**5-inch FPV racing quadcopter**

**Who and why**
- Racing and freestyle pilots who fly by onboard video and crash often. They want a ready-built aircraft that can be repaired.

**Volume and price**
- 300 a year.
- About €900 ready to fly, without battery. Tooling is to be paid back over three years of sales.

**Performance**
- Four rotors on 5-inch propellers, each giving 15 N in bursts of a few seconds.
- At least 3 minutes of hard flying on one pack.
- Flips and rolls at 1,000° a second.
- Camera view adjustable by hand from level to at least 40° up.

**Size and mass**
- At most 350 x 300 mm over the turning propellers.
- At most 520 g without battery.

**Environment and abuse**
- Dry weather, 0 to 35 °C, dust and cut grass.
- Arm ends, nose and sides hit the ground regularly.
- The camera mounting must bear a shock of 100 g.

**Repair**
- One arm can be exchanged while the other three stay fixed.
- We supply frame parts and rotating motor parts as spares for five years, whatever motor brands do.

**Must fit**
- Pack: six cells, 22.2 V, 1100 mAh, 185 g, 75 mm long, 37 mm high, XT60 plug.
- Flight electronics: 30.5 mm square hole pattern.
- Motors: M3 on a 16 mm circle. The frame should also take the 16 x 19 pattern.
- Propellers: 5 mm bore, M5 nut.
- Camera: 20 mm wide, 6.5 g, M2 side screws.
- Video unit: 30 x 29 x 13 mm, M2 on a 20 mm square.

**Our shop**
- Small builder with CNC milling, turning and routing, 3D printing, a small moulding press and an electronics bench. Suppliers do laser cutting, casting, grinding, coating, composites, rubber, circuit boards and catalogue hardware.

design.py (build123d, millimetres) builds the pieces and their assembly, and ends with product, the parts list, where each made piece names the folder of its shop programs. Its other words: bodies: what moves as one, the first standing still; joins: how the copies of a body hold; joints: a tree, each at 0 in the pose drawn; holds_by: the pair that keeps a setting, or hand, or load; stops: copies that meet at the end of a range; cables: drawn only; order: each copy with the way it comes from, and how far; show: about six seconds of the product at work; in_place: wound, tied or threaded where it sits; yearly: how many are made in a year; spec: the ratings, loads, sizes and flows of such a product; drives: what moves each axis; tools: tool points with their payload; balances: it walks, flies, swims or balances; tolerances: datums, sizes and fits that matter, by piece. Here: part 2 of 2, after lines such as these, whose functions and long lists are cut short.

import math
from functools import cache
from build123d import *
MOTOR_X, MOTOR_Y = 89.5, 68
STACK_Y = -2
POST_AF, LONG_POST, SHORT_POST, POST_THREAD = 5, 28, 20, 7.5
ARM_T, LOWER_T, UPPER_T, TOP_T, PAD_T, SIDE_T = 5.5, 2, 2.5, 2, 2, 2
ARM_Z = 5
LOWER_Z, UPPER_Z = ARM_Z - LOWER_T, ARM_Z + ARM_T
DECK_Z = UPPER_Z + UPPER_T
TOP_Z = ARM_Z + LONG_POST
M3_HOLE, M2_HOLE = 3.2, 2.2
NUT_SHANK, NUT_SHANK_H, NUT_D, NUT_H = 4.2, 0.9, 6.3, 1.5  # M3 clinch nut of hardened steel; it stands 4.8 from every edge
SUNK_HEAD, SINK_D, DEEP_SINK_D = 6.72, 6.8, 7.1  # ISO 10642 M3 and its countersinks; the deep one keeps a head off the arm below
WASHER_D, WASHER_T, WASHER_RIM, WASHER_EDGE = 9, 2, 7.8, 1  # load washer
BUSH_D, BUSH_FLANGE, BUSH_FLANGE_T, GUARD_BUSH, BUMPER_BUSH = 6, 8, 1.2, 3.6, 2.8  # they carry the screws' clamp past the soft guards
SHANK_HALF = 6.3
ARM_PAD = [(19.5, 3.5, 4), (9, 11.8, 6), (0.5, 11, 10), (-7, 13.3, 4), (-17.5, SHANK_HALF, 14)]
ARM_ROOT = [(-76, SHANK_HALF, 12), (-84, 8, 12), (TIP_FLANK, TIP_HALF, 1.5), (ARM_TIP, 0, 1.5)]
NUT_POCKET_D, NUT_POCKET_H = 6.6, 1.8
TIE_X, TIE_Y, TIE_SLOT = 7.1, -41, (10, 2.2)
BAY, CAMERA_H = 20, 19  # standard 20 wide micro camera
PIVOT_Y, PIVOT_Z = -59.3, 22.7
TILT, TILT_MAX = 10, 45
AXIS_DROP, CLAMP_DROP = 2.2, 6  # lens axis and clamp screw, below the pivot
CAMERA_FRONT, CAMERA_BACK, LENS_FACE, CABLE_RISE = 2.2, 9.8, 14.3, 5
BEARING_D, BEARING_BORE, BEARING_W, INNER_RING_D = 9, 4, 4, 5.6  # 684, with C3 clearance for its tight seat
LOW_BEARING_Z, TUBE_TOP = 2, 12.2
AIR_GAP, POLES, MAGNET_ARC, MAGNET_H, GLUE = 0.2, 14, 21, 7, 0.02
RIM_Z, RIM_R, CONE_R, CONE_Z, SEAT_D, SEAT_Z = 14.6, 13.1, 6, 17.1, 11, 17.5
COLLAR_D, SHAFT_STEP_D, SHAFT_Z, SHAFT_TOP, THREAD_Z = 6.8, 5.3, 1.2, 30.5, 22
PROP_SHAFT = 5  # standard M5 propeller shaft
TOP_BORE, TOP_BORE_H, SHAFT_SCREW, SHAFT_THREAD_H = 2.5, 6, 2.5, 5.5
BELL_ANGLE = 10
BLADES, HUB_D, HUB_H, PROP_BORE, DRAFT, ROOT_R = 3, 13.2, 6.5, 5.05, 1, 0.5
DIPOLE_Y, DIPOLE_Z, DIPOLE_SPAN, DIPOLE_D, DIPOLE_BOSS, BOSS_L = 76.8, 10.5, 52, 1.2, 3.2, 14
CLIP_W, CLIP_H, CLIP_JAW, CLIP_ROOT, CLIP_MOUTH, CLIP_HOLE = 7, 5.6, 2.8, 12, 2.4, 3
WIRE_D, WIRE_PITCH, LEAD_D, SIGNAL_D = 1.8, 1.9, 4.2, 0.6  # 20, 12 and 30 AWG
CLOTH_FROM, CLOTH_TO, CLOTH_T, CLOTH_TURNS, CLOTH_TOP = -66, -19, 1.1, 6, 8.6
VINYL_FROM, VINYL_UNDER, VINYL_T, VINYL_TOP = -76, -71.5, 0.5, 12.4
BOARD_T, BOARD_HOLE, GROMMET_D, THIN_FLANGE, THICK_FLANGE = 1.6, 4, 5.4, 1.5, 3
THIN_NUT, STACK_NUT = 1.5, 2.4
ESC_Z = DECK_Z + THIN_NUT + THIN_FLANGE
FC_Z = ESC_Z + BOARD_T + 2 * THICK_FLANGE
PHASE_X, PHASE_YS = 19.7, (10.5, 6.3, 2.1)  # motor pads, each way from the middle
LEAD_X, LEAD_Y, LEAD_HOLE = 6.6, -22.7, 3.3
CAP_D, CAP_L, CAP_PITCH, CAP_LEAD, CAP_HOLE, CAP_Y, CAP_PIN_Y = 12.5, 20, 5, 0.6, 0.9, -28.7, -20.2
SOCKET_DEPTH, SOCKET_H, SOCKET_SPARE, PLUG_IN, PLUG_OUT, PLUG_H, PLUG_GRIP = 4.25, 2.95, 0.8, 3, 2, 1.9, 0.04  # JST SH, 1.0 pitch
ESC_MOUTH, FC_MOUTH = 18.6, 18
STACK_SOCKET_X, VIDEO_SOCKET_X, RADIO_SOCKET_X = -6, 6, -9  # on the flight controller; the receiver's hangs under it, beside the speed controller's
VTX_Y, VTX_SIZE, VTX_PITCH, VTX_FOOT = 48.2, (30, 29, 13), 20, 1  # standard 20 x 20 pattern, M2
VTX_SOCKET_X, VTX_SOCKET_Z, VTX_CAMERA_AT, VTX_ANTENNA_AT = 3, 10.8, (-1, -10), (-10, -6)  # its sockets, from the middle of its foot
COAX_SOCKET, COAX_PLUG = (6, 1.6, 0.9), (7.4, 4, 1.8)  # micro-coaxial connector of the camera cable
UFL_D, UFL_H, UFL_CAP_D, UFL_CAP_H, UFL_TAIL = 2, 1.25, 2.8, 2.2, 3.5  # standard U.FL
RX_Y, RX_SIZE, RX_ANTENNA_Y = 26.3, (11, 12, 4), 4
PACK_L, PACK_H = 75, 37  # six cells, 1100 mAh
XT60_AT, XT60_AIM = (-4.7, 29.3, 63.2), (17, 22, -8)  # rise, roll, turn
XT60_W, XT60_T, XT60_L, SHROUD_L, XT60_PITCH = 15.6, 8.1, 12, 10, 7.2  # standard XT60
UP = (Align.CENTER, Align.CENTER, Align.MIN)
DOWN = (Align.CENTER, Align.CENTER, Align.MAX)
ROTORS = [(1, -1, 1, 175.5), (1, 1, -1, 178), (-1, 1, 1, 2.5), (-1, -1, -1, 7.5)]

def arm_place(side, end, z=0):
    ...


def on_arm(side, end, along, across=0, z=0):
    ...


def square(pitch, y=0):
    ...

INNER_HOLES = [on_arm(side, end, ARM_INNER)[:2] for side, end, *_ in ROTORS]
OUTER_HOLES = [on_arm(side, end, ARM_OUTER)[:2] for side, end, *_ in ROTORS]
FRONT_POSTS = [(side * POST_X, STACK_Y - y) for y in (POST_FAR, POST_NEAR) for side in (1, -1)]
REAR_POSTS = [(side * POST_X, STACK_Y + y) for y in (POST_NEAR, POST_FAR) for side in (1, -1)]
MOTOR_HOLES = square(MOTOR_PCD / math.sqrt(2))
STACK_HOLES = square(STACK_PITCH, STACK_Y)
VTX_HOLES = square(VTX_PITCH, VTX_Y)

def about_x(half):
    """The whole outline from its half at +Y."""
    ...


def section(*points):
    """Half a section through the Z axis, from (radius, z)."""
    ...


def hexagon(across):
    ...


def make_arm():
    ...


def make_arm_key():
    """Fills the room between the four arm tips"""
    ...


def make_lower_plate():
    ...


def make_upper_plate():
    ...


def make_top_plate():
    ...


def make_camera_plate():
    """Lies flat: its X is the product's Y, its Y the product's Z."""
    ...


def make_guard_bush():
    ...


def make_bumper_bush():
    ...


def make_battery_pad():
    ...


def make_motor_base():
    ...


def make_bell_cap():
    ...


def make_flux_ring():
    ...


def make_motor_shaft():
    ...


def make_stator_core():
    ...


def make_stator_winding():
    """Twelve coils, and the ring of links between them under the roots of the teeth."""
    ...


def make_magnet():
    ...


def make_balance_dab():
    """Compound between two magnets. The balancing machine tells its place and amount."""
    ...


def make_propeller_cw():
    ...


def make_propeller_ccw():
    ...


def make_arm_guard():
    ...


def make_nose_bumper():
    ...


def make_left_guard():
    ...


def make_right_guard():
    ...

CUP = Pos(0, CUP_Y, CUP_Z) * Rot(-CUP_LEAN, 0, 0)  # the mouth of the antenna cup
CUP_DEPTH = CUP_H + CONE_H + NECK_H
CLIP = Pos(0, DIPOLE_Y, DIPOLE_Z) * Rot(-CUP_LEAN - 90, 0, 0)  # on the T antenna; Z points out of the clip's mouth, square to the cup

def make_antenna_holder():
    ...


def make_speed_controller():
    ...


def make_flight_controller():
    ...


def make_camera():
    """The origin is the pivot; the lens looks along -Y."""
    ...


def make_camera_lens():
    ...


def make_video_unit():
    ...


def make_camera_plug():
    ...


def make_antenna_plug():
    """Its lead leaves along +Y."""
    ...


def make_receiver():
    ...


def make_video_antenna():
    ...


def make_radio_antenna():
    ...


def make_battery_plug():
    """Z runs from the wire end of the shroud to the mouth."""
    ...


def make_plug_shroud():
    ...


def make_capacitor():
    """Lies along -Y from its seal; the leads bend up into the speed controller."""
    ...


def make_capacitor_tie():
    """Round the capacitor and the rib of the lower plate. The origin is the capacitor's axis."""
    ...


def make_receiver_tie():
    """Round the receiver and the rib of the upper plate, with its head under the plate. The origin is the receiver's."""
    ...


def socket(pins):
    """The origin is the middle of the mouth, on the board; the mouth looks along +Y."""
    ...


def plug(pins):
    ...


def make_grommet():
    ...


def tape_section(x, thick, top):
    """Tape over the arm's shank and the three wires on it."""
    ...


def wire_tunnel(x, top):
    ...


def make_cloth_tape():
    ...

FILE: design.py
def make_vinyl_tape():
    with BuildPart() as tape:
        loft([tape_section(VINYL_FROM, VINYL_T + 0.3, VINYL_TOP), tape_section(CLOTH_FROM, VINYL_T, CLOTH_TOP - 0.1)])
        extrude(about_x(ARM_PAD + ARM_ROOT), ARM_T, mode=Mode.SUBTRACT)
        with Locations((VINYL_UNDER, 0)):  # it ends short of the lower plate
            Box(10, 4 * SHANK_HALF, 2, align=(Align.MAX, Align.CENTER, Align.CENTER), mode=Mode.SUBTRACT)
        loft([wire_tunnel(VINYL_FROM, VINYL_TOP - 0.5), wire_tunnel(CLOTH_FROM, CLOTH_TOP - 0.6)], mode=Mode.SUBTRACT)
    return tape.part


# ---- Standard parts
def standoff(length):
    with BuildPart() as post:
        extrude(hexagon(POST_AF), length)
        Cylinder(1.25, length, align=UP, mode=Mode.SUBTRACT)
        with Locations((0, 0, 0), (0, 0, length - POST_THREAD)):
            Cylinder(1.5, POST_THREAD, align=UP, mode=Mode.SUBTRACT)  # M3
        chamfer([edge for edge in post.edges().filter_by(GeomType.CIRCLE) if not 0.1 < edge.center().Z < length - 0.1], 0.15)
    return post.part


def make_load_washer():
    with BuildPart() as washer:
        revolve(section((M3_HOLE / 2, 0), (WASHER_D / 2, 0), (WASHER_D / 2, WASHER_EDGE), (WASHER_RIM / 2, WASHER_T), (SINK_D / 2, WASHER_T),
                        (M3_HOLE / 2, WASHER_T - (SINK_D - M3_HOLE) / 2)))
    return washer.part


def screw(d, length, head, key, depth):
    """head: its outline from the shank up, as (radius, z)."""
    with BuildPart() as part:
        revolve(section((0, -length), (d / 2 - 0.12 * d, -length), (d / 2, 0.12 * d - length), *head, (0, head[-1][1])))
        extrude(Pos(0, 0, head[-1][1]) * hexagon(key), -depth, mode=Mode.SUBTRACT)
    return part.part


def button_screw(d, length):
    r, h, key = {3: (2.85, 1.65, 2), 2.5: (2.35, 1.3, 1.5)}[d]
    return screw(d, length, [(d / 2, 0), (r, 0), (r, 0.15 * h), (0.9 * r, 0.45 * h), (0.72 * r, 0.77 * h), (0.47 * r, h)], key, 0.65 * h)


def sunk_screw(length):
    return screw(3, length, [(1.5, 1.5 - SUNK_HEAD / 2), (SUNK_HEAD / 2, 0)], 2, 1.1)


def cap_screw(length):
    return screw(2, length, [(1, 0), (1.9, 0), (1.9, 1.8), (1.7, 2)], 1.5, 1)


def ring(bore, d, h):
    with BuildPart() as part:
        Cylinder(d / 2, h, align=UP)
        Hole(bore / 2)
    return part.part


def make_press_nut():
    with BuildPart() as nut:
        Cylinder(NUT_D / 2, NUT_H, align=UP)
        Cylinder(NUT_SHANK / 2, NUT_SHANK_H, align=DOWN)
        Hole(1.5)
    return nut.part


def m3_nut(height):
    with BuildPart() as nut:
        extrude(hexagon(5.5), height)
        Hole(1.5)
    return nut.part


def make_propeller_nut():
    with BuildPart() as nut:
        extrude(hexagon(8), 4.4)
        revolve(section((0, 0), (4.7, 0), (4.7, 3.9), (3.9, 4.4), (0, 4.4)), mode=Mode.INTERSECT)
        revolve(section((0, 0), (5.3, 0), (5.3, 0.8), (3.8, 1.6), (3.8, 5.4), (3.2, 6), (0, 6)))
        Hole(PROP_SHAFT / 2)
    return nut.part


def make_o_ring():
    with BuildPart() as o_ring:
        Torus(2.5, 0.5)
    return o_ring.part


# ---- Wiring
def cable(d, finish, points, start=None, end=None, bodies=()):
    """A cable through points; start and end are its directions at the two ends."""
    points = [Vector(p) for p in points]
    legs = [(b - a).normalized() for a, b in zip(points, points[1:])]
    ways = [Vector(start) if start else legs[0], *(a + b for a, b in zip(legs, legs[1:])), Vector(end) if end else legs[-1]]
    bodies = [*bodies, *["frame"] * len(points)]
    return {"d": d, "finish": finish, "through": [[body, list(p), list(w.normalized())] for body, p, w in zip(bodies, points, ways)]}


def motor_wire(side, end, lane):
    """lane 0 lies nearest the centre line and takes the outermost pad."""
    across = (1 - lane) * WIRE_PITCH * side * end
    lie, pad = UPPER_Z + WIRE_D / 2 + 0.1, ESC_Z + BOARD_T + WIRE_D / 2
    x = PHASE_X - 0.7 + lane * WIRE_D
    points = [on_arm(side, end, along, across, z) for along, z in
              ((-8.6, UPPER_Z + 2.9), (-14, lie + 0.3), (-20, lie), (-26, lie), (-56, lie), (-62, lie), (-67, lie + 0.5), (-76, UPPER_Z + 4.6), (-81, pad - 0.6))]
    points += [(side * x, STACK_Y + end * 15, pad + 0.1), (side * x, STACK_Y + end * PHASE_YS[0], pad)]
    points += [(side * (x - 0.6 * k * k), STACK_Y + end * y, pad) for k, y in enumerate(PHASE_YS[1:lane + 1], 1)]
    return cable(WIRE_D, "black rubber", points)


XT60 = Pos(XT60_AT) * Rot(0, 0, XT60_AIM[2]) * Rot(XT60_AIM[0], 0, 0) * Rot(0, XT60_AIM[1], 0) * Rot(-90, 0, 0)
CAMERA = Pos(0, PIVOT_Y, PIVOT_Z) * Rot(-TILT, 0, 0)
ESC, FC = Pos(0, STACK_Y, ESC_Z), Pos(0, STACK_Y, FC_Z)
STACK_SOCKETS = [ESC * Pos(0, ESC_MOUTH, BOARD_T), FC * Pos(STACK_SOCKET_X, FC_MOUTH, BOARD_T)]
VIDEO_SOCKET, RADIO_SOCKET = FC * Pos(VIDEO_SOCKET_X, FC_MOUTH, BOARD_T), FC * Pos(RADIO_SOCKET_X, FC_MOUTH, 0) * Rot(0, 180, 0)
VTX, RECEIVER = Pos(0, VTX_Y, DECK_Z), Pos(0, RX_Y, DECK_Z)
VTX_SOCKET = VTX * Pos(VTX_SOCKET_X, -VTX_SIZE[1] / 2, VTX_SOCKET_Z) * Rot(0, 0, 180)
CAMERA_SOCKET = VTX * Pos(*VTX_CAMERA_AT, VTX_FOOT + VTX_SIZE[2])
ANTENNA_SOCKETS = [VTX * Pos(*VTX_ANTENNA_AT, VTX_FOOT + VTX_SIZE[2]), RECEIVER * Pos(0, RX_ANTENNA_Y, RX_SIZE[2]) * Rot(0, 0, 90)]


def at(place, *point):
    return (place * Pos(*point)).position


def out_of(place):
    return list(at(place, 0, 0, 1) - place.position)


def battery_lead(way, finish, arch):
    foot = (way * LEAD_X, STACK_Y + LEAD_Y)
    ends = [at(XT60, way * XT60_PITCH / 2, 0, z) for z in (-1, SHROUD_L - 4)]
    return cable(LEAD_D, finish, [(*foot, ESC_Z + BOARD_T), (*foot, 25), *arch, *ends], start=(0, 0, 1))


def pin_end(place, pins, pin):
    return at(place, pin - (pins - 1) / 2, PLUG_OUT, SOCKET_H / 2)


def stack_wire(pin, finish):
    low, high = (pin_end(place, 8, pin) for place in STACK_SOCKETS)
    loop = [low + (high - low) * share + Vector(0, y, 0) for share, y in ((0, 2), (0.15, 4.6), (0.5, 5.7), (0.85, 4.6), (1, 2))]
    return cable(SIGNAL_D, finish, [low, *loop, high], start=(0, 1, 0), end=(0, -1, 0))


def video_wire(pin, finish):
    """It sags, so that either plug can be drawn."""
    front, back = pin_end(VIDEO_SOCKET, 6, pin), pin_end(VTX_SOCKET, 6, 5 - pin)
    return cable(SIGNAL_D, finish, [front, (front + back) / 2 - Vector(0, 0, 4), back], start=(0, 1, 0), end=(0, 1, 0))


def receiver_wire(pin, finish):
    """From its plug down to its pad at the receiver's side."""
    plug, pad = pin_end(RADIO_SOCKET, 4, pin), at(RECEIVER, -RX_SIZE[0] / 2, 0.8 * (pin + 1) - RX_SIZE[1] / 2, RX_SIZE[2] / 2)
    return cable(SIGNAL_D, finish, [plug, (plug.X - 0.8, pad.Y, (plug.Z + pad.Z) / 2), pad], start=(0, 1, 0), end=(1, 0, 0))


def antenna_end(place):
    return at(place, 0, UFL_TAIL, UFL_CAP_H - 0.75)


def many(name, count, first=1):
    return [f"{name}-{k}" for k in range(first, first + count)]


def put(copies, way=None, travel=40):
    return {"put": copies, "from": way, "travel": travel} if way else {"put": copies}


ABOVE, BELOW, BEHIND, AHEAD = [0, 0, 1], [0, 0, -1], [0, 1, 0], [0, -1, 0]
ROTOR_NAMES = ["front left rotor", "rear left rotor", "rear right rotor", "front right rotor"]
PROPELLERS = ["Propeller CCW-1", "Propeller CW-1", "Propeller CCW-2", "Propeller CW-2"]
MOTORS = range(1, 5)


def magnets(k):
    return many("Magnet", POLES, POLES * (k - 1) + 1)


def bearings(name, k):
    return many(name, 2, 2 * k - 1)


def fours(name, k):
    return many(name, 4, 4 * k - 3)


def arm_steps(k):
    """An arm gets its motor and guard on the bench, and is screwed to the lower plate before the next one comes."""
    (low_out, high_out), (low_in, high_in) = bearings("Bearing outer ring", k), bearings("Bearing inner ring", k)
    return [{"group": f"bell {k}", "steps": [  # it is spun up on the balancing machine and trimmed to G 6.3, which is 0.03 g mm
                put([f"Bell cap-{k}"]), put([f"Motor shaft-{k}"], BELOW), put([f"Flux ring-{k}"], BELOW), put(magnets(k), BELOW),
                put([f"Balancing compound-{k}"], BELOW)]},
            {"group": f"motor {k}", "steps": [
                put([f"Motor base-{k}"]), put([low_out, low_in], BELOW), put([high_out, high_in], ABOVE),
                put([f"Stator core-{k}", f"Stator winding-{k}"], ABOVE), put([f"@bell {k}"], ABOVE),
                put([f"Shaft O-ring-{k}"], BELOW), put([f"Shaft washer-{k}"], BELOW), put([f"Shaft screw, thread lock-{k}"], BELOW)]},
            *({"group": f"motor screw {n}", "steps": [put([f"Motor screw, nylon patch-{n}"]), put([f"Guard bush-{n}"], ABOVE)]}  # the bush travels on its screw
              for n in range(4 * k - 3, 4 * k + 1)),
            {"group": f"arm {k}", "steps": [put([f"Arm-{k}"]), put([f"Press nut-{k}"], ABOVE), put([f"@motor {k}"], ABOVE), put([f"Arm guard-{k}"], BELOW),
                                            *(put([f"@motor screw {n}"], BELOW) for n in range(4 * k - 3, 4 * k + 1))]},
            put([f"@arm {k}"], ABOVE), *washer_screw(f"Root screw, thread lock-{k}", k)]


def washer_screw(screw, k):
    """The washer travels on its screw."""
    return [{"group": f"screw {k}", "steps": [put([screw]), put([f"Load washer-{k}"], ABOVE)]}, put([f"@screw {k}"], BELOW)]


def post_steps(posts, screws):
    """Each standoff is held until its screw is in."""
    return [step for post, screw in zip(posts, screws) for step in (put([post], ABOVE), put([screw], BELOW))]


def arm_joins(k):
    return [[f"Stator core-{k}", f"Motor base-{k}", "glue"], [f"Motor shaft-{k}", f"Bell cap-{k}", "press"], [f"Flux ring-{k}", f"Bell cap-{k}", "press"],
            [f"Flux ring-{k}", f"Bell cap-{k}", "glue"],  # the light press centres the ring, and retaining compound holds it
            *([magnet, f"Flux ring-{k}", "glue"] for magnet in magnets(k)), [f"Balancing compound-{k}", f"Flux ring-{k}", "glue"],
            *([outer, f"Motor base-{k}", "press"] for outer in bearings("Bearing outer ring", k)),
            [f"Press nut-{k}", f"Arm-{k}", "press"], [f"Press nut-{k + 4}", "Upper plate-1", "press"],
            [f"Cloth tape-{k}", f"Arm-{k}", "glue"], [f"Vinyl tape-{k}", f"Arm-{k}", "glue"]]  # the tapes by their own adhesive


def made(folder, material, finish, **more):
    return {"folder": folder, "material": material, "finish": finish, **more}


def bought(name, finish, material, grams, **more):
    return {"bought": name, "finish": finish, "material": material, "grams": grams, **more}


def thread(male, d, pitch, start, end):
    return {"male": male, "d": d, "pitch": pitch, "from": list(start), "to": list(end)}


def post_threads(length):
    return [thread(False, 3, 0.5, (0, 0, z), (0, 0, z + way * POST_THREAD)) for z, way in ((0, 1), (length, -1))]


if __name__ == "__main__":
    arms = [arm_place(side, end, ARM_Z) for side, end, *_ in ROTORS]
    motors = [place * Pos(0, 0, ARM_T) for place in arms]
    bells = [Pos(side * MOTOR_X, end * MOTOR_Y, UPPER_Z) * Rot(0, 0, BELL_ANGLE) for side, end, *_ in ROTORS]
    props = [(hand, Pos(side * MOTOR_X, end * MOTOR_Y, UPPER_Z + SEAT_Z) * Rot(0, 0, angle)) for side, end, hand, angle in ROTORS]
    under = Rot(180, 0, 0)
    camera_sides = [CAMERA * Pos(0, 0, -z) * Rot(0, side * 90, 0) for side in (1, -1) for z in (0, CLAMP_DROP)]
    bearing_zs = (LOW_BEARING_Z, TUBE_TOP - BEARING_W)
    sunk = (SINK_D - SUNK_HEAD) / 2
    sunk_z, stack_z = LOWER_Z - WASHER_T + sunk, UPPER_Z + (DEEP_SINK_D - SUNK_HEAD) / 2
    guard_bushes = [place * Pos(x, y, -GUARD_BUSH) for place in arms for x, y in MOTOR_HOLES]
    bumper_bushes = [Pos(x, y, LOWER_Z - BUMPER_BUSH) for x, y in FRONT_POSTS[:2]]
    frame_screw, motor_screw, shaft_screw = button_screw(3, 8), sunk_screw(12), button_screw(SHAFT_SCREW, 5)
    root_screw, arm_screw, stack_screw, small_screw = sunk_screw(10), sunk_screw(14), sunk_screw(20), cap_screw(5)
    press_nut, thin_nut, stack_nut, prop_nut = make_press_nut(), m3_nut(THIN_NUT), m3_nut(STACK_NUT), make_propeller_nut()
    grommet, o_ring, dab, antenna_plug = make_grommet(), make_o_ring(), make_balance_dab(), make_antenna_plug()
    long_post, short_post, load_washer = standoff(LONG_POST), standoff(SHORT_POST), make_load_washer()
    core, winding, magnet, cloth, vinyl = make_stator_core(), make_stator_winding(), make_magnet(), make_cloth_tape(), make_vinyl_tape()
    inner_ring, outer_ring = ring(BEARING_BORE, INNER_RING_D, BEARING_W), ring(INNER_RING_D + 0.1, BEARING_D, BEARING_W)
    shaft_washer, stack_socket, stack_plug, video_plug = ring(2.7, 6, 0.5), socket(8), plug(8), plug(6)
    assembly = Compound(children=[
        Pos(0, 0, LOWER_Z) * make_lower_plate(),  # Lower plate-1
        *[place * make_arm() for place in arms],  # Arm
        Pos(0, 0, ARM_Z) * make_arm_key(),  # Arm key-1
        Pos(0, 0, UPPER_Z) * make_upper_plate(),  # Upper plate-1
        Pos(0, 0, TOP_Z) * make_top_plate(),  # Top plate-1
        Pos(0, 0, TOP_Z + TOP_T) * make_battery_pad(),  # Battery pad-1
        *[Plane.YZ.offset(x).location * make_camera_plate() for x in (BAY / 2, -BAY / 2 - SIDE_T)],  # Camera plate
        *[Pos(x, y, ARM_Z) * long_post for x, y in FRONT_POSTS],  # Long standoff
        *[Pos(x, y, DECK_Z) * short_post for x, y in REAR_POSTS],  # Short standoff
        *[Pos(x, y, UPPER_Z - NUT_POCKET_H) * press_nut for x, y in INNER_HOLES],  # Press nut
        *[Pos(x, y, DECK_Z) * press_nut for x, y in OUTER_HOLES],  # Press nut
        *[Pos(x, y, LOWER_Z) * under * load_washer for x, y in INNER_HOLES + OUTER_HOLES],  # Load washer
        *[Pos(x, y, sunk_z) * under * root_screw for x, y in INNER_HOLES],  # Root screw, thread lock
        *[Pos(x, y, sunk_z) * under * arm_screw for x, y in OUTER_HOLES],  # Arm screw, thread lock
        *[place * Pos(0, 0, sunk) * under * root_screw for place in bumper_bushes],  # Nose screw, nylon patch
        *[Pos(x, y, LOWER_Z) * under * frame_screw for x, y in FRONT_POSTS[2:]],  # Frame screw, nylon patch
        *[Pos(x, y, UPPER_Z) * under * frame_screw for x, y in REAR_POSTS],  # Frame screw, nylon patch
        *[Pos(x, y, TOP_Z + TOP_T) * frame_screw for x, y in FRONT_POSTS + REAR_POSTS],  # Frame screw, nylon patch
        *[place * make_motor_base() for place in motors],  # Motor base
        *[place * core for place in motors],  # Stator core
        *[place * winding for place in motors],  # Stator winding
        *[place * Pos(0, 0, z) * outer_ring for place in motors for z in bearing_zs],  # Bearing outer ring
        *[place * Pos(0, 0, z) * inner_ring for place in bells for z in bearing_zs],  # Bearing inner ring
        *[place * make_motor_shaft() for place in bells],  # Motor shaft
        *[place * make_bell_cap() for place in bells],  # Bell cap
        *[place * make_flux_ring() for place in bells],  # Flux ring
        *[place * Rot(0, 0, 360 * k / POLES - MAGNET_ARC / 2) * magnet for place in bells for k in range(POLES)],  # Magnet
        *[place * Rot(0, 0, MAGNET_ARC / 2) * dab for place in bells],  # Balancing compound
        *[place * Pos(0, 0, (SHAFT_Z + LOW_BEARING_Z) / 2) * o_ring for place in bells],  # Shaft O-ring
        *[place * Pos(0, 0, SHAFT_Z) * under * shaft_washer for place in bells],  # Shaft washer
        *[place * Pos(0, 0, SHAFT_Z - 0.5) * under * shaft_screw for place in bells],  # Shaft screw, thread lock
        *[place * make_propeller_ccw() for hand, place in props if hand > 0],  # Propeller CCW
        *[place * make_propeller_cw() for hand, place in props if hand < 0],  # Propeller CW
        *[place * Pos(0, 0, HUB_H) * prop_nut for _, place in props],  # Propeller nut
        *[place * Pos(0, 0, -ARM_Z) * make_arm_guard() for place in arms],  # Arm guard
        *[place * make_guard_bush() for place in guard_bushes],  # Guard bush
        *[place * Pos(0, 0, sunk) * under * motor_screw for place in guard_bushes],  # Motor screw, nylon patch
        *[place * cloth for place in arms],  # Cloth tape
        *[place * vinyl for place in arms],  # Vinyl tape
        Pos() * make_nose_bumper(),  # Nose bumper-1
        *[place * make_bumper_bush() for place in bumper_bushes],  # Bumper bush
        Pos() * make_left_guard(),  # Left guard-1
        Pos() * make_right_guard(),  # Right guard-1
        Pos() * make_antenna_holder(),  # Antenna holder-1
        CUP * make_video_antenna(),  # Video antenna-1
        Pos(0, DIPOLE_Y, DIPOLE_Z) * make_radio_antenna(),  # Radio antenna-1
        *[Pos(x, y, stack_z) * under * stack_screw for x, y in STACK_HOLES],  # Stack screw
        *[Pos(x, y, DECK_Z) * thin_nut for x, y in STACK_HOLES],  # Stack screw nut
        *[Pos(x, y) * way * grommet for way in (Pos(0, 0, ESC_Z), Pos(0, 0, FC_Z + BOARD_T) * under) for x, y in STACK_HOLES],  # Grommet
        *[Pos(x, y, FC_Z + BOARD_T + THIN_FLANGE) * stack_nut for x, y in STACK_HOLES],  # Stack nut
        ESC * make_speed_controller(),  # Speed controller-1
        FC * make_flight_controller(),  # Flight controller-1
        *[place * stack_socket for place in STACK_SOCKETS],  # Stack socket
        *[place * stack_plug for place in STACK_SOCKETS],  # Stack plug
        VIDEO_SOCKET * socket(6),  # Video socket-1
        *[place * video_plug for place in (VIDEO_SOCKET, VTX_SOCKET)],  # Video plug
        RADIO_SOCKET * socket(4),  # Receiver socket-1
        RADIO_SOCKET * plug(4),  # Receiver plug-1
        Pos(0, CAP_Y, ARM_Z + CAP_D / 2) * make_capacitor(),  # Capacitor-1
        Pos(0, TIE_Y, ARM_Z + CAP_D / 2) * make_capacitor_tie(),  # Cable tie-1
        XT60 * make_battery_plug(),  # Battery plug-1
        XT60 * make_plug_shroud(),  # Plug shroud-1
        VTX * make_video_unit(),  # Video unit-1
        *[Pos(x, y, UPPER_Z) * under * small_screw for x, y in VTX_HOLES],  # Video screw, thread lock
        RECEIVER * make_receiver(),  # Receiver-1
        RECEIVER * make_receiver_tie(),  # Receiver tie-1
        *[place * antenna_plug for place in ANTENNA_SOCKETS],  # Antenna plug
        CAMERA_SOCKET * make_camera_plug(),  # Camera plug-1
        CAMERA * make_camera(),  # Camera-1
        CAMERA * Pos(0, 0, -AXIS_DROP) * Rot(90, 0, 0) * make_camera_lens(),  # Camera lens-1
        *[place * Pos(0, 0, BAY / 2 + SIDE_T) * small_screw for place in camera_sides],  # Camera screw
    ])

ALLOY, ANODISED, LAMINATE, CARBON = "aluminium 7075-T6", "#26282c aluminium", "phenolic laminate", "#222428 plastic"
SOFT, RED = "TPU", "#e8302a plastic"
STATOR = "wound stator 2207 of a sensorless brushless motor, 12 teeth, 1860 rpm/V, 25.2 V 35 A"
CAMERA_UNIT = "digital FPV camera, 20 mm micro, 3.3 V from its video unit"
THRUST = 15  # newtons, of one rotor
product = {
    "name": "5-inch FPV racing quadcopter",
    "yearly": 300,
    "balances": True,
    "pieces": {
        "Lower plate": made("lower_plate", ALLOY, ANODISED),
        "Upper plate": made("upper_plate", ALLOY, ANODISED),
        "Top plate": made("top_plate", LAMINATE, CARBON),
        "Arm": made("arm", ALLOY, ANODISED),
        "Arm key": made("arm_key", LAMINATE, CARBON),
        "Camera plate": made("camera_plate", LAMINATE, CARBON),
        "Battery pad": made("battery_pad", "rubber", "#2e3136 plastic"),
        "Guard bush": made("guard_bush", "aluminium 6061-T6", "#38363a aluminium"),
        "Bumper bush": made("bumper_bush", "aluminium 6061-T6", "#38363a aluminium"),
        "Motor base": made("motor_base", ALLOY, "#45484d aluminium"),
        "Bell cap": made("bell_cap", ALLOY, "#8d949c aluminium"),
        "Flux ring": made("flux_ring", "mild steel S235", "#303236 nickel"),
        "Motor shaft": made("motor_shaft", "stainless steel 420", "stainless steel"),
        "Propeller CCW": made("propeller_ccw", "PA6", "#ff8a1e plastic"),
        "Propeller CW": made("propeller_cw", "PA6", "#ff8a1e plastic"),
        "Arm guard": made("arm_guard", SOFT, RED),
        "Nose bumper": made("nose_bumper", SOFT, RED),
        "Left guard": made("left_guard", SOFT, RED),
        "Right guard": made("right_guard", SOFT, RED),
        "Antenna holder": made("antenna_holder", SOFT, RED),
        "Speed controller": made("speed_controller", "FR4", "black plastic"),
        "Flight controller": made("flight_controller", "FR4", "black plastic"),
        # a bought unit of several materials is listed by its chief one
        "Stator core": bought(STATOR, "#55603f paint", "electrical steel M270-35A", 8.5),
        "Stator winding": bought(STATOR, "copper", "copper", 5.5),
        "Magnet": bought("arc magnet N52SH 7 x 4.4 x 1.4, nickel plated", "nickel", "neodymium", 0.32),
        "Balancing compound": bought("two-part epoxy balancing compound", "blue plastic", "resin", 0.01),
        "Bearing outer ring": {"bought": "BEARING 684"},  # the balls, cage and shields between the rings are left out
        "Bearing inner ring": {"bought": "BEARING 684"},
        "Shaft O-ring": {"bought": "ORING 4x1"},
        "Shaft washer": {"bought": "ISO7089 M2.5", "finish": "brass"},
        "Shaft screw, thread lock": {"bought": "ISO7380 M2.5x5"},
        "Propeller nut": bought("flanged nylon-insert lock nut M5, low", "blackened steel", "steel", 1.4, threads=[thread(False, 5, 0.8, (0, 0, 0), (0, 0, 6))]),
        "Long standoff": bought("hexagon standoff M3 x 28, female both ends, anodised", "#38363a aluminium", "aluminium", 1.2, threads=post_threads(LONG_POST)),
        "Short standoff": bought("hexagon standoff M3 x 20, female both ends, anodised", "#38363a aluminium", "aluminium", 0.85, threads=post_threads(SHORT_POST)),
        "Load washer": bought("countersunk washer M3, 9 x 2, anodised", "#38363a aluminium", "aluminium", 0.2),
        "Motor screw, nylon patch": {"bought": "ISO10642 M3x12", "finish": "blackened steel"},
        "Nose screw, nylon patch": {"bought": "ISO10642 M3x10", "finish": "blackened steel"},
        "Frame screw, nylon patch": {"bought": "ISO7380 M3x8", "finish": "stainless steel"},
        "Root screw, thread lock": {"bought": "ISO10642 M3x10", "finish": "blackened steel"},
        "Arm screw, thread lock": {"bought": "ISO10642 M3x14", "finish": "blackened steel"},
        "Stack screw": {"bought": "ISO10642 M3x20", "finish": "blackened steel"},
        "Stack screw nut": {"bought": "ISO4035 M3", "finish": "blackened steel"},
        "Stack nut": {"bought": "ISO4032 M3", "finish": "black plastic", "material": "PA6"},
        "Press nut": {"bought": "CLINCH M3"},
        "Video screw, thread lock": {"bought": "ISO4762 M2x5", "finish": "blackened steel"},
        "Camera screw": {"bought": "ISO4762 M2x5", "finish": "blackened steel"},
        "Grommet": bought("silicone damping grommet M3 for 4 mm holes", "yellow plastic", "silicone", 0.13),
        "Cloth tape": bought("self-adhesive cloth harness tape, 15 wide", "#2e2e30 fabric", "fabric", 1.5),
        "Vinyl tape": bought("self-adhesive vinyl insulating tape, 11 wide", "black plastic", "PVC", 0.3),
        "Cable tie": bought("cable tie 2.5 x 100", "black plastic", "PA6", 0.2),
        "Receiver tie": bought("cable tie 2.5 x 60", "black plastic", "PA6", 0.15),
        "Capacitor": bought("low-ESR electrolytic capacitor 1000 uF 35 V, 12.5 x 20", "black plastic", "aluminium", 4),
        "Battery plug": bought("XT60H male plug with shroud, 60 A", "#f5c518 plastic", "PA6", 4),
        "Plug shroud": bought("XT60H male plug with shroud, 60 A", "#6f7a84 plastic", "PA6", 0.8),
        "Stack socket": bought("JST SM08B-SRSS socket, 8 pins", "white plastic", "PA6", 0.2),
        "Stack plug": bought("JST SHR-08V plug, 8 pins", "white plastic", "PA6", 0.1),
        "Video socket": bought("JST SM06B-SRSS socket, 6 pins", "white plastic", "PA6", 0.15),
        "Video plug": bought("JST SHR-06V plug, 6 pins", "white plastic", "PA6", 0.1),
        "Receiver socket": bought("JST SM04B-SRSS socket, 4 pins", "white plastic", "PA6", 0.1),
        "Receiver plug": bought("JST SHR-04V plug, 4 pins", "white plastic", "PA6", 0.1),
        "Antenna plug": bought("U.FL plug, crimped on its lead", "brass", "brass", 0.05),
        "Camera plug": bought("micro-coaxial plug of the camera cable", "nickel", "brass", 0.1),
        "Video unit": bought("digital video transmitter 5.8 GHz, 7.4 to 26.4 V 8 W", "#4a4d52 aluminium", "aluminium", 19,
                             threads=[thread(False, 2, 0.4, (x, y, 0), (x, y, 4.5)) for x, y in square(VTX_PITCH)]),
        "Camera": bought(CAMERA_UNIT, "aluminium", "aluminium", 4.5,
                         threads=[thread(False, 2, 0.4, (way * BAY / 2, 0, -z), (way * (BAY / 2 - 3.5), 0, -z)) for way in (1, -1) for z in (0, CLAMP_DROP)]),
        "Camera lens": bought(CAMERA_UNIT, "black plastic", "ABS", 2),
        "Video antenna": bought("circular-polarised antenna 5.8 GHz with U.FL lead", "black plastic", "ABS", 3),
        "Receiver": bought("nano radio receiver 2.4 GHz in shrink sleeve, 5 V 0.1 A", "black plastic", "PVC", 0.8),
        "Radio antenna": bought("T dipole antenna 2.4 GHz with U.FL lead", "black plastic", "PVC", 0.8),
    },
    # the bearing seats are bored closely, so that every outer ring is a press fit
    "tolerances": {"Motor base": {"features": [{"at": [0, 0, z], "size": "H5"} for z in (LOW_BEARING_Z + BEARING_W / 2, TUBE_TOP - BEARING_W / 2)]}},
    "bodies": {
        "frame": ["Lower plate-1"],
        **{name: [f"Motor shaft-{k}", f"Bell cap-{k}", f"Flux ring-{k}", *magnets(k), f"Balancing compound-{k}", *bearings("Bearing inner ring", k),
                  f"Shaft O-ring-{k}", f"Shaft washer-{k}", f"Shaft screw, thread lock-{k}", prop, f"Propeller nut-{k}"]
           for k, name, prop in zip(MOTORS, ROTOR_NAMES, PROPELLERS)},
        "camera": ["Camera-1", "Camera lens-1", *many("Camera screw", 4)],
    },
    "joins": [
        *(join for k in MOTORS for join in arm_joins(k)),
        ["Battery pad-1", "Top plate-1", "glue"], ["Receiver-1", "Upper plate-1", "glue"],  # both by double-sided tape
        ["Receiver tie-1", "Receiver-1", "tie"], ["Receiver tie-1", "Upper plate-1", "tie"],
        *([bush, "Nose bumper-1", "press"] for bush in many("Bumper bush", 2)),
        ["Video antenna-1", "Antenna holder-1", "press"], ["Video antenna-1", "Antenna holder-1", "snap"],
        ["Radio antenna-1", "Antenna holder-1", "snap"],
        ["Capacitor-1", "Speed controller-1", "solder"], ["Cable tie-1", "Capacitor-1", "tie"], ["Cable tie-1", "Lower plate-1", "tie"],
        ["Stack socket-1", "Speed controller-1", "solder"],
        *([name, "Flight controller-1", "solder"] for name in ("Stack socket-2", "Video socket-1", "Receiver socket-1")),
        # the plugs hold by the friction of their contacts and ribs, and pull out by hand
        *([f"{name} plug-{k}", f"{name} socket-{k}", "press"] for name, k in (("Stack", 1), ("Stack", 2), ("Video", 1), ("Receiver", 1))),
        *([plug, "Video unit-1", "press"] for plug in ("Video plug-2", "Camera plug-1", "Antenna plug-1")), ["Antenna plug-2", "Receiver-1", "press"],
    ],
    "joints": [
        *({"name": name, "type": "hinge", "on": "frame", "moves": name, "at": [side * MOTOR_X, end * MOTOR_Y, UPPER_Z + TUBE_TOP], "axis": [0, 0, hand]}
          for name, (side, end, hand, _) in zip(ROTOR_NAMES, ROTORS)),
        {"name": "camera tilt", "type": "hinge", "on": "frame", "moves": "camera", "at": [0, PIVOT_Y, PIVOT_Z], "axis": [-1, 0, 0],
         "range": [-TILT, TILT_MAX - TILT], "holds_by": ["Camera screw-2", "Camera plate-1"]},
    ],
    "stops": [{"joint": "camera tilt", "at": angle, "between": ["Camera screw-2", "Camera plate-1"]} for angle in (-TILT, TILT_MAX - TILT)],
    # 5.1 mN m an ampere: 20 A lasting in the propeller's wash, 35 A at the peak; 30,000 rpm with the propeller on
    "drives": [{"joint": name, "by": [f"Stator core-{k}", f"Flux ring-{k}"], "rated": 0.1, "peak": 0.17, "speed": 180000} for k, name in zip(MOTORS, ROTOR_NAMES)],
    # the middle of the pack, which the pilot straps on behind the leads; neither pack nor strap is part of the aircraft
    "tools": [{"on": "Battery pad-1", "at": [0, STACK_Y + LEAD_Y + (LEAD_D + PACK_L) / 2, TOP_Z + TOP_T + PAD_T + PACK_H / 2], "payload_kg": 0.185}],

    # Rails
    #   VBAT  22.2 V (25.2 full): pack, XT60 (60 A lasting, 180 A in bursts), two 12 AWG leads, speed controller and capacitor.
    #         The rated 20 A in each winding is reached at 62% duty, and takes 50 A from the pack; the board is laid out for 4 x 20 A.
    #         Full throttle takes 140 A for some seconds
    #   VBAT  0.6 A: stack harness to the flight controller, whose two step-downs bear 60 V
    #   10 V  1 A: step-down on the flight controller, through the video harness to the video unit (8 W)
    #   5 V   0.6 A: step-down on the flight controller, for the receiver (0.1 A) and the 3.3 V regulator
    #   3.3 V 0.3 A: processor and gyro; the speed controller has a 3.3 V step-down of its own
    # Loads
    #   each motor: three half bridges of the speed controller, three 20 AWG wires; rotor position from back EMF, braking by the bridges
    #   speed controller: a thermistor among the half bridges; it throttles all four motors together from 100 deg C
    #   motor signals, current and telemetry: eight-wire stack harness
    #   video unit: six-wire harness (supply, ground, serial); camera: its coaxial cable; antenna: U.FL lead
    #   receiver: four-wire harness (5 V, ground, serial); through it the pilot arms and stops the motors; the XT60 is the only isolator
    # The solder on the pads is left out
    "cables": [
        *(motor_wire(side, end, lane) for side, end, *_ in ROTORS for lane in range(3)),
        battery_lead(1, "#e8302a plastic", [(6.2, -22.3, 33), (5, -17.8, 37.8), (1.6, -10.3, 43), (-1.7, -1.2, 47.8), (-3.3, 9.1, 53.3), (-3.2, 20, 58.6)]),
        battery_lead(-1, "black rubber", [(-6.7, -22.3, 33), (-7.3, -17.8, 38), (-9.7, -10.6, 43.7), (-11, -2.3, 49.2), (-10.8, 7.9, 55), (-9.9, 18.6, 60.5)]),
        *(stack_wire(pin, f"{colour} plastic") for pin, colour in enumerate(["black", "red", "white", "white", "white", "white", "yellow", "green"])),
        *(video_wire(pin, f"{colour} plastic") for pin, colour in enumerate(["red", "black", "white", "grey", "black", "yellow"])),
        *(receiver_wire(pin, f"{colour} plastic") for pin, colour in enumerate(["black", "red", "yellow", "green"])),
        # the camera cable has a bow of slack for the tilt, and leaves room for a battery strap under the top plate
        cable(2, "black rubber", [at(CAMERA, 0, CAMERA_BACK + 0.5, CABLE_RISE), (4.6, -38.5, 28.6), (0, -28, 29), (0.5, -16, 28.8), (0.5, 18, 28.8), (0, 26, 29),
                                  at(CAMERA_SOCKET, 0, -COAX_PLUG[1] / 2, COAX_PLUG[2] / 2 + 0.15)], start=(0.6, 1, 0.45), end=(0, 1, 0), bodies=["camera"]),
        # both antenna leads are long enough for the holder to be lifted off its standoffs
        cable(1.1, "black rubber", [at(CUP, 0, 0, 4 - CUP_DEPTH), at(CUP, 0, 0, -CUP_DEPTH - 2), (2.5, 66.6, 19.5), (6, 65, 21.5), (5.5, 64.3, 26.5), (2, 60, 29.5),
                                    (-3, 55, 29.7), (-8.5, 52, 29.3), antenna_end(ANTENNA_SOCKETS[0])], end=(0, -1, 0)),
        cable(0.9, "black rubber", [at(CLIP, 0, 0, -DIPOLE_BOSS / 2), at(CLIP, 0, 0, -CLIP_ROOT), (-3, 65.3, 21.3), (-5.3, 64.5, 26.5), (-5.8, 60.5, 28.3),
                                    (-5.8, 55, 28.1), (-5.8, 42, 28.1), (-5.8, 36, 28.1), (-6.2, 31.8, 26.3), (-6.5, 30.4, 21), antenna_end(ANTENNA_SOCKETS[1])], end=(1, 0, 0)),
    ],
    "order": [
        put(["Lower plate-1"]), *(step for k in MOTORS for step in arm_steps(k)), put(["Arm key-1"], ABOVE),
        {"group": "deck", "steps": [
            put(["Upper plate-1"]), put(many("Press nut", 4, 5), ABOVE), put(many("Stack screw", 4), BELOW), put(many("Stack screw nut", 4), ABOVE),
            *post_steps(many("Short standoff", 4), many("Frame screw, nylon patch", 4, 3)),
            put(["Video unit-1"], ABOVE), put(many("Video screw, thread lock", 4), BELOW), put(["Receiver-1"], ABOVE), {"put": ["Receiver tie-1"], "in_place": "tied"}]},
        put(["@deck"], ABOVE), *(step for k in MOTORS for step in washer_screw(f"Arm screw, thread lock-{k}", k + 4)),
        {"group": "bumper", "steps": [put(["Nose bumper-1"]), put(many("Bumper bush", 2), BELOW)]}, put(["@bumper"], BELOW),
        *post_steps(many("Long standoff", 4), many("Nose screw, nylon patch", 2) + many("Frame screw, nylon patch", 2)),
        {"group": "power board", "steps": [put(["Speed controller-1"]), put(["Stack socket-1"], ABOVE), put(["Capacitor-1"], BELOW), put(many("Grommet", 4), ABOVE),
                                           put(["Stack plug-1"], BEHIND, 5)]},
        put(["@power board"], ABOVE), {"put": ["Cable tie-1"], "in_place": "tied"},
        # the motor wires are soldered to their pads and taped down; the soft tails of the guards bend aside for the tape
        {"put": many("Cloth tape", 4), "in_place": "wound"}, {"put": many("Vinyl tape", 4), "in_place": "wound"},
        {"group": "control board", "steps": [put(["Flight controller-1"]), put(["Receiver socket-1"], BELOW), put(["Video socket-1", "Stack socket-2"], ABOVE),
                                             put(many("Grommet", 4, 5), ABOVE)]},
        put(["@control board"], ABOVE), put(many("Stack nut", 4), ABOVE), put(["Stack plug-2", "Video plug-1", "Receiver plug-1"], BEHIND, 5),
        put(["Video plug-2"], AHEAD, 5),
        {"group": "tail", "steps": [put(["Antenna holder-1"]), put(["Video antenna-1"], out_of(CUP), 50), put(["Radio antenna-1"], out_of(CLIP))]},
        put(["@tail"], ABOVE), put(many("Antenna plug", 2), ABOVE), put(["Left guard-1", "Right guard-1"], ABOVE),
        {"group": "camera cage", "steps": [
            put(["Camera-1", "Camera lens-1"]),
            *(put(copies, [way, 0, 0]) for way, k in ((1, 1), (-1, 2)) for copies in ([f"Camera plate-{k}"], many("Camera screw", 2, 2 * k - 1)))]},
        put(["@camera cage"], ABOVE), put(["Camera plug-1"], ABOVE),
        put(["Top plate-1"], ABOVE), put(many("Frame screw, nylon patch", 8, 7), ABOVE), put(["Battery pad-1"], ABOVE),
        # the leads come up through top plate and pad; the shroud is slid on them first, and closes over the soldered plug
        put(["Battery plug-1", "Plug shroud-1"], ABOVE), put(PROPELLERS, ABOVE), put(many("Propeller nut", 4), ABOVE),
    ],
    "show": [
        {"move": {"camera tilt": 25}, "seconds": 1},
        {"move": {name: 360 for name in ROTOR_NAMES}, "seconds": 1.2},
        {"move": {name: 2880 for name in ROTOR_NAMES}, "seconds": 3, "steady": True},
        {"move": {"camera tilt": 0, **{name: 3240 for name in ROTOR_NAMES}}, "seconds": 1},
    ],
    "spec": {"grams": 410, "volts": 22.2, "watts": 350, "mates": [["Upper plate-1", "holes 30.5"], ["Motor base-1", "PCD 16"], ["Motor shaft-1", "M5"]],
             "loads": [{"on": f"Motor base-{k}", "newtons": THRUST, "way": ABOVE, "at": [side * MOTOR_X, end * MOTOR_Y, UPPER_Z + TUBE_TOP]}
                       for k, (side, end, *_) in zip(MOTORS, ROTORS)]},
}
